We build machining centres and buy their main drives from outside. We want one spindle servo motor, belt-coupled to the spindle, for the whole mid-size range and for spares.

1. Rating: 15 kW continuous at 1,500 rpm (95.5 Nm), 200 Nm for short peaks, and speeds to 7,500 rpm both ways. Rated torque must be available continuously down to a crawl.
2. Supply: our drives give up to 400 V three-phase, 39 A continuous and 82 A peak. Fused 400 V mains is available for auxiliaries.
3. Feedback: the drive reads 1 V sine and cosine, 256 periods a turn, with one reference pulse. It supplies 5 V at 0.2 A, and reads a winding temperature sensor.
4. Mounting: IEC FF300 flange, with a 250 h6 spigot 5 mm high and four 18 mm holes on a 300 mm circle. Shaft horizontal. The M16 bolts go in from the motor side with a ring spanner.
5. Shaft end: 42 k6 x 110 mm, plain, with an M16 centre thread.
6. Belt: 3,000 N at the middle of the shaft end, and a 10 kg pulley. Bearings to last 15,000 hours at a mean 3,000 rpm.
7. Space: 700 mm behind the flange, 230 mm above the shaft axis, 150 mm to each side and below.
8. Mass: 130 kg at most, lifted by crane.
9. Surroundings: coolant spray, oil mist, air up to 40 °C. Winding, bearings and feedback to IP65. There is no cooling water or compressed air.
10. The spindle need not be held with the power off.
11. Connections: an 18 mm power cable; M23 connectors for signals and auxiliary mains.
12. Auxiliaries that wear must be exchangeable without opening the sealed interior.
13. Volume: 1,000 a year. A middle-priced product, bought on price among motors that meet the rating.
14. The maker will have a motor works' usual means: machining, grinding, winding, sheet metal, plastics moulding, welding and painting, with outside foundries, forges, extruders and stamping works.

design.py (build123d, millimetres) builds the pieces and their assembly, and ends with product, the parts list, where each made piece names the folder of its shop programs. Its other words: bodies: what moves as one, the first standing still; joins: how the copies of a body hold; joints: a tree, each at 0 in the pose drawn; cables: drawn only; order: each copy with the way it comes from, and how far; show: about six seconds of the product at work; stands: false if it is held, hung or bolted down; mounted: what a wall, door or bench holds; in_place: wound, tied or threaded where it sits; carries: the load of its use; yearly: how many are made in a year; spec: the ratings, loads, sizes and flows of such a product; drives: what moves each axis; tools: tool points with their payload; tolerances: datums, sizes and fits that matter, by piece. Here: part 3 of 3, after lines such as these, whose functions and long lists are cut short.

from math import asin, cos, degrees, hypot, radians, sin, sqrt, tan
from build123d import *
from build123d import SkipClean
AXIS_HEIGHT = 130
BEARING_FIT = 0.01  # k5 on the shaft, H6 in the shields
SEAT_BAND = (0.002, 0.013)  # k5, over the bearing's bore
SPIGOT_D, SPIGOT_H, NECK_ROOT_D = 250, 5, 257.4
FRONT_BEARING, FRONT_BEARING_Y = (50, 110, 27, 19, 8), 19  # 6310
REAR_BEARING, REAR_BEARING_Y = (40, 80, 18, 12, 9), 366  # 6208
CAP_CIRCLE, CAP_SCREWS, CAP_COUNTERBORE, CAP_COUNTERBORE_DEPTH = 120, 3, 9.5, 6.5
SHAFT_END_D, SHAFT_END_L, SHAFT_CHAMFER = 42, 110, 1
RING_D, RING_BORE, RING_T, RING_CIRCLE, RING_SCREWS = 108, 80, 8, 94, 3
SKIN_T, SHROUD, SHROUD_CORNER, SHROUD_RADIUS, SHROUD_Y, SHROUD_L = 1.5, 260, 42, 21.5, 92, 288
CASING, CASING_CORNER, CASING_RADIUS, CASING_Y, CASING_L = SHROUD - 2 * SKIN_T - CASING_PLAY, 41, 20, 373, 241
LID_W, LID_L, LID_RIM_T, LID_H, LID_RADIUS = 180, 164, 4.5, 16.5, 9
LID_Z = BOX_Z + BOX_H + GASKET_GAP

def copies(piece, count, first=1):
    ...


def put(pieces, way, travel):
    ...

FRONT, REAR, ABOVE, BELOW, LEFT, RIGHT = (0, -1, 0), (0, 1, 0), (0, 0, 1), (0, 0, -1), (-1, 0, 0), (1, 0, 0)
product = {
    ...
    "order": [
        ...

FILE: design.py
        {"group": "rotor", "steps": [
            put("Shaft-1", ABOVE, 10),
            {"group": "caged core", "steps": [put("Rotor core-1", ABOVE, 10), put("Rotor cage-1", REAR, 280)]},  # the cage doesn't slide in but is cast in place
            put("@caged core", REAR, 360),
            put("Balancing ring-1", FRONT, 195),
            put("Balancing ring-2", REAR, 95),  # the core is then turned to size between the shaft's centres
            put("Inner cap-1", FRONT, 170),
            put(["Front bearing inner ring-1", "Front bearing outer ring-1"], FRONT, 160),
            put("Front circlip-1", FRONT, 135),
            put(["Rear bearing inner ring-1", "Rear bearing outer ring-1"], REAR, 60),
            put("Rear circlip-1", REAR, 40),
            {"group": "front shield", "steps": [put("Front shield-1", ABOVE, 10), put("Shield O-ring-1", REAR, 15)]},
            put("@front shield", FRONT, 165),
            {"group": "cap", "steps": [put("Bearing cap-1", ABOVE, 10), put("Shaft seal-1", REAR, 15), put("Cap O-ring-1", REAR, 10)]},
            put("@cap", FRONT, 135),
            put(copies("Sealing ring", CAP_SCREWS), FRONT, 20),
            put(copies("Cap screw", CAP_SCREWS), FRONT, 60)]},
        put("@rotor", FRONT, 390),
        put(copies("Tie rod", 4), REAR, 380),
        put("Wave spring-1", REAR, 40),
        # The encoder cable is laid in the shield beforehand; its upper plug goes up through the window while the shield stands 60 off.
        {"group": "rear shield", "steps": [
            put("Rear shield-1", ABOVE, 10),
            put("Shield O-ring-2", FRONT, 15),
            put("Cover O-ring-1", REAR, 15),
            put("Cable bush-1", REAR, 15),
            put("Cable clamp-1", FRONT, 25),
            put("Clamp screw-1", FRONT, 35)]},
        put("@rear shield", REAR, 65),
        put(copies("Rod washer", 4), REAR, 20),
        put(copies("Rod nut", 4), REAR, 20),
        put("Sensor ring-1", REAR, 25),
        put(copies("Ring screw", RING_SCREWS), REAR, 30),
        put("Encoder wheel-1", REAR, 25),
        put("Clamp washer-1", REAR, 10),
        put("Wheel screw-1", REAR, 30),
        put("Encoder sensor-1", REAR, 30),
        put(copies("Sensor screw", 2), REAR, 35),
        put("Encoder board-1", REAR, 15),
        put(copies("Post screw", 2), REAR, 20),
        put("Encoder cover-1", REAR, 45),
        put(copies("Cover screw", 4), REAR, 60),
        {"group": "blower", "steps": [
            put("Blower casing-1", ABOVE, 10),
            put("Earth stud-1", ABOVE, 15),
            put("Earth lug-1", BELOW, 15),
            put("Earth nut-1", BELOW, 15),
            put("Blower socket-1", ABOVE, 20),
            put("Socket nut-1", BELOW, 20),
            put("Cable clip-1", (-1, 0, -1), 10),
            {"group": "fan wall", "steps": [put("Fan wall-1", ABOVE, 10), put(copies("Clinch nut", 4), FRONT, 10)]},
            put("@fan wall", REAR, 30),
            put(copies("Rivet", 2), LEFT, 10),
            put(copies("Rivet", 2, 3), ABOVE, 10),
            put(copies("Rivet", 2, 5), RIGHT, 10),
            put("Fan ring-1", REAR, 80),
            {"group": "fan", "steps": [put(["Blower stator-1", "Blower wheel-1"], ABOVE, 10), put("Finger guard-1", REAR, 20), put(copies("Blower screw", 4, 5), REAR, 25)]},
            put("@fan", REAR, 85),
            put(copies("Blower screw", 4), REAR, 30),
            put("Blower plug-1", BELOW, 15),  # led in through the grommet's hole
            put("Grommet-1", REAR, 10)]},
        put("@blower", REAR, 80),
        put(copies("Casing screw", 2), LEFT, 20),
        put(copies("Casing screw", 2, 3), RIGHT, 20),
        put("Box gasket-1", ABOVE, 20),
        put("Terminal box-1", ABOVE, 70),
        put(copies("Box screw", 4), ABOVE, 80),
        put("Terminal board-1", ABOVE, 50),
        put(copies("Board screw", 2), ABOVE, 55),
        put("Star link-1", ABOVE, 35),
        put(copies("Lead lug", 6), ABOVE, 35),
        put(copies("Terminal washer", 7), ABOVE, 50),
        put(copies("Terminal nut", 6), ABOVE, 35),
        put(copies("Terminal lock nut", 6), ABOVE, 35),
        put("Spring washer-1", ABOVE, 50),
        put("Earth screw-1", ABOVE, 55),
        put("Cable gland-1", REAR, 15),
        {"group": "signal socket", "steps": [put("Signal socket-1", ABOVE, 10), put("Socket O-ring-1", FRONT, 15)]},
        put("@signal socket", REAR, 15),
        put(copies("Socket screw", 4), REAR, 30),
        put("Signal plug-1", FRONT, 15),
        put("Lid gasket-1", ABOVE, 10),
        put("Lid-1", ABOVE, 10),
        put(copies("Lid screw", 4), ABOVE, 30),
        put("Rating plate-1", (1, 0, 1), 10),
    ],
    "show": [
        {"move": {"blower": 720}, "seconds": 1, "steady": True},
        {"move": {"spindle": 1440, "blower": 2880}, "seconds": 3},
        {"move": {"spindle": 720, "blower": 3960}, "seconds": 1.5},
        {"move": {"spindle": 810, "blower": 4680}, "seconds": 1},
    ],
    "tolerances": {
        "Shaft": {"features": [
            {"at": [(SHAFT_END_D + BEARING_FIT) / 2, 0, -SHAFT_END_L / 2], "size": "js6"},  # 42 k6
            *[{"at": [(bore + BEARING_FIT) / 2, 0, y + width / 2], "size": [round(limit - BEARING_FIT, 3) for limit in SEAT_BAND]}
              for (bore, _, width, *_), y in ((FRONT_BEARING, FRONT_BEARING_Y), (REAR_BEARING, REAR_BEARING_Y))]]},
        "Front shield": {"features": [{"at": [SPIGOT_D / 2, 0, -SPIGOT_H / 2], "size": "h6"}]},
    },
    "carries": [{"on": ["Shaft-1"], "newtons": 3000}],  # belt pull, estimated
    "stands": False,
    "mounted": ["Front shield-1"],
    "spec": {
        "grams": 115000,
        "size": [SHROUD + 5.5, SHAFT_END_L + CASING_Y + CASING_L, LID_Z + LID_H],  # the width is over the shroud's screw heads
        "volts": 400,  # the inverter's and the blower's mains
        "watts": 15000,
        "ip": 65,  # the motor body and its box; the cooling air stays outside them
        "mates": [["Front shield-1", "PCD 300"]],
        "loads": [{"joint": "spindle", "newton_metres": 200}, {"on": "Shaft-1", "newtons": 3000, "way": [0, 0, -1], "at": [0, -SHAFT_END_L / 2, AXIS_HEIGHT]}],
    },
}
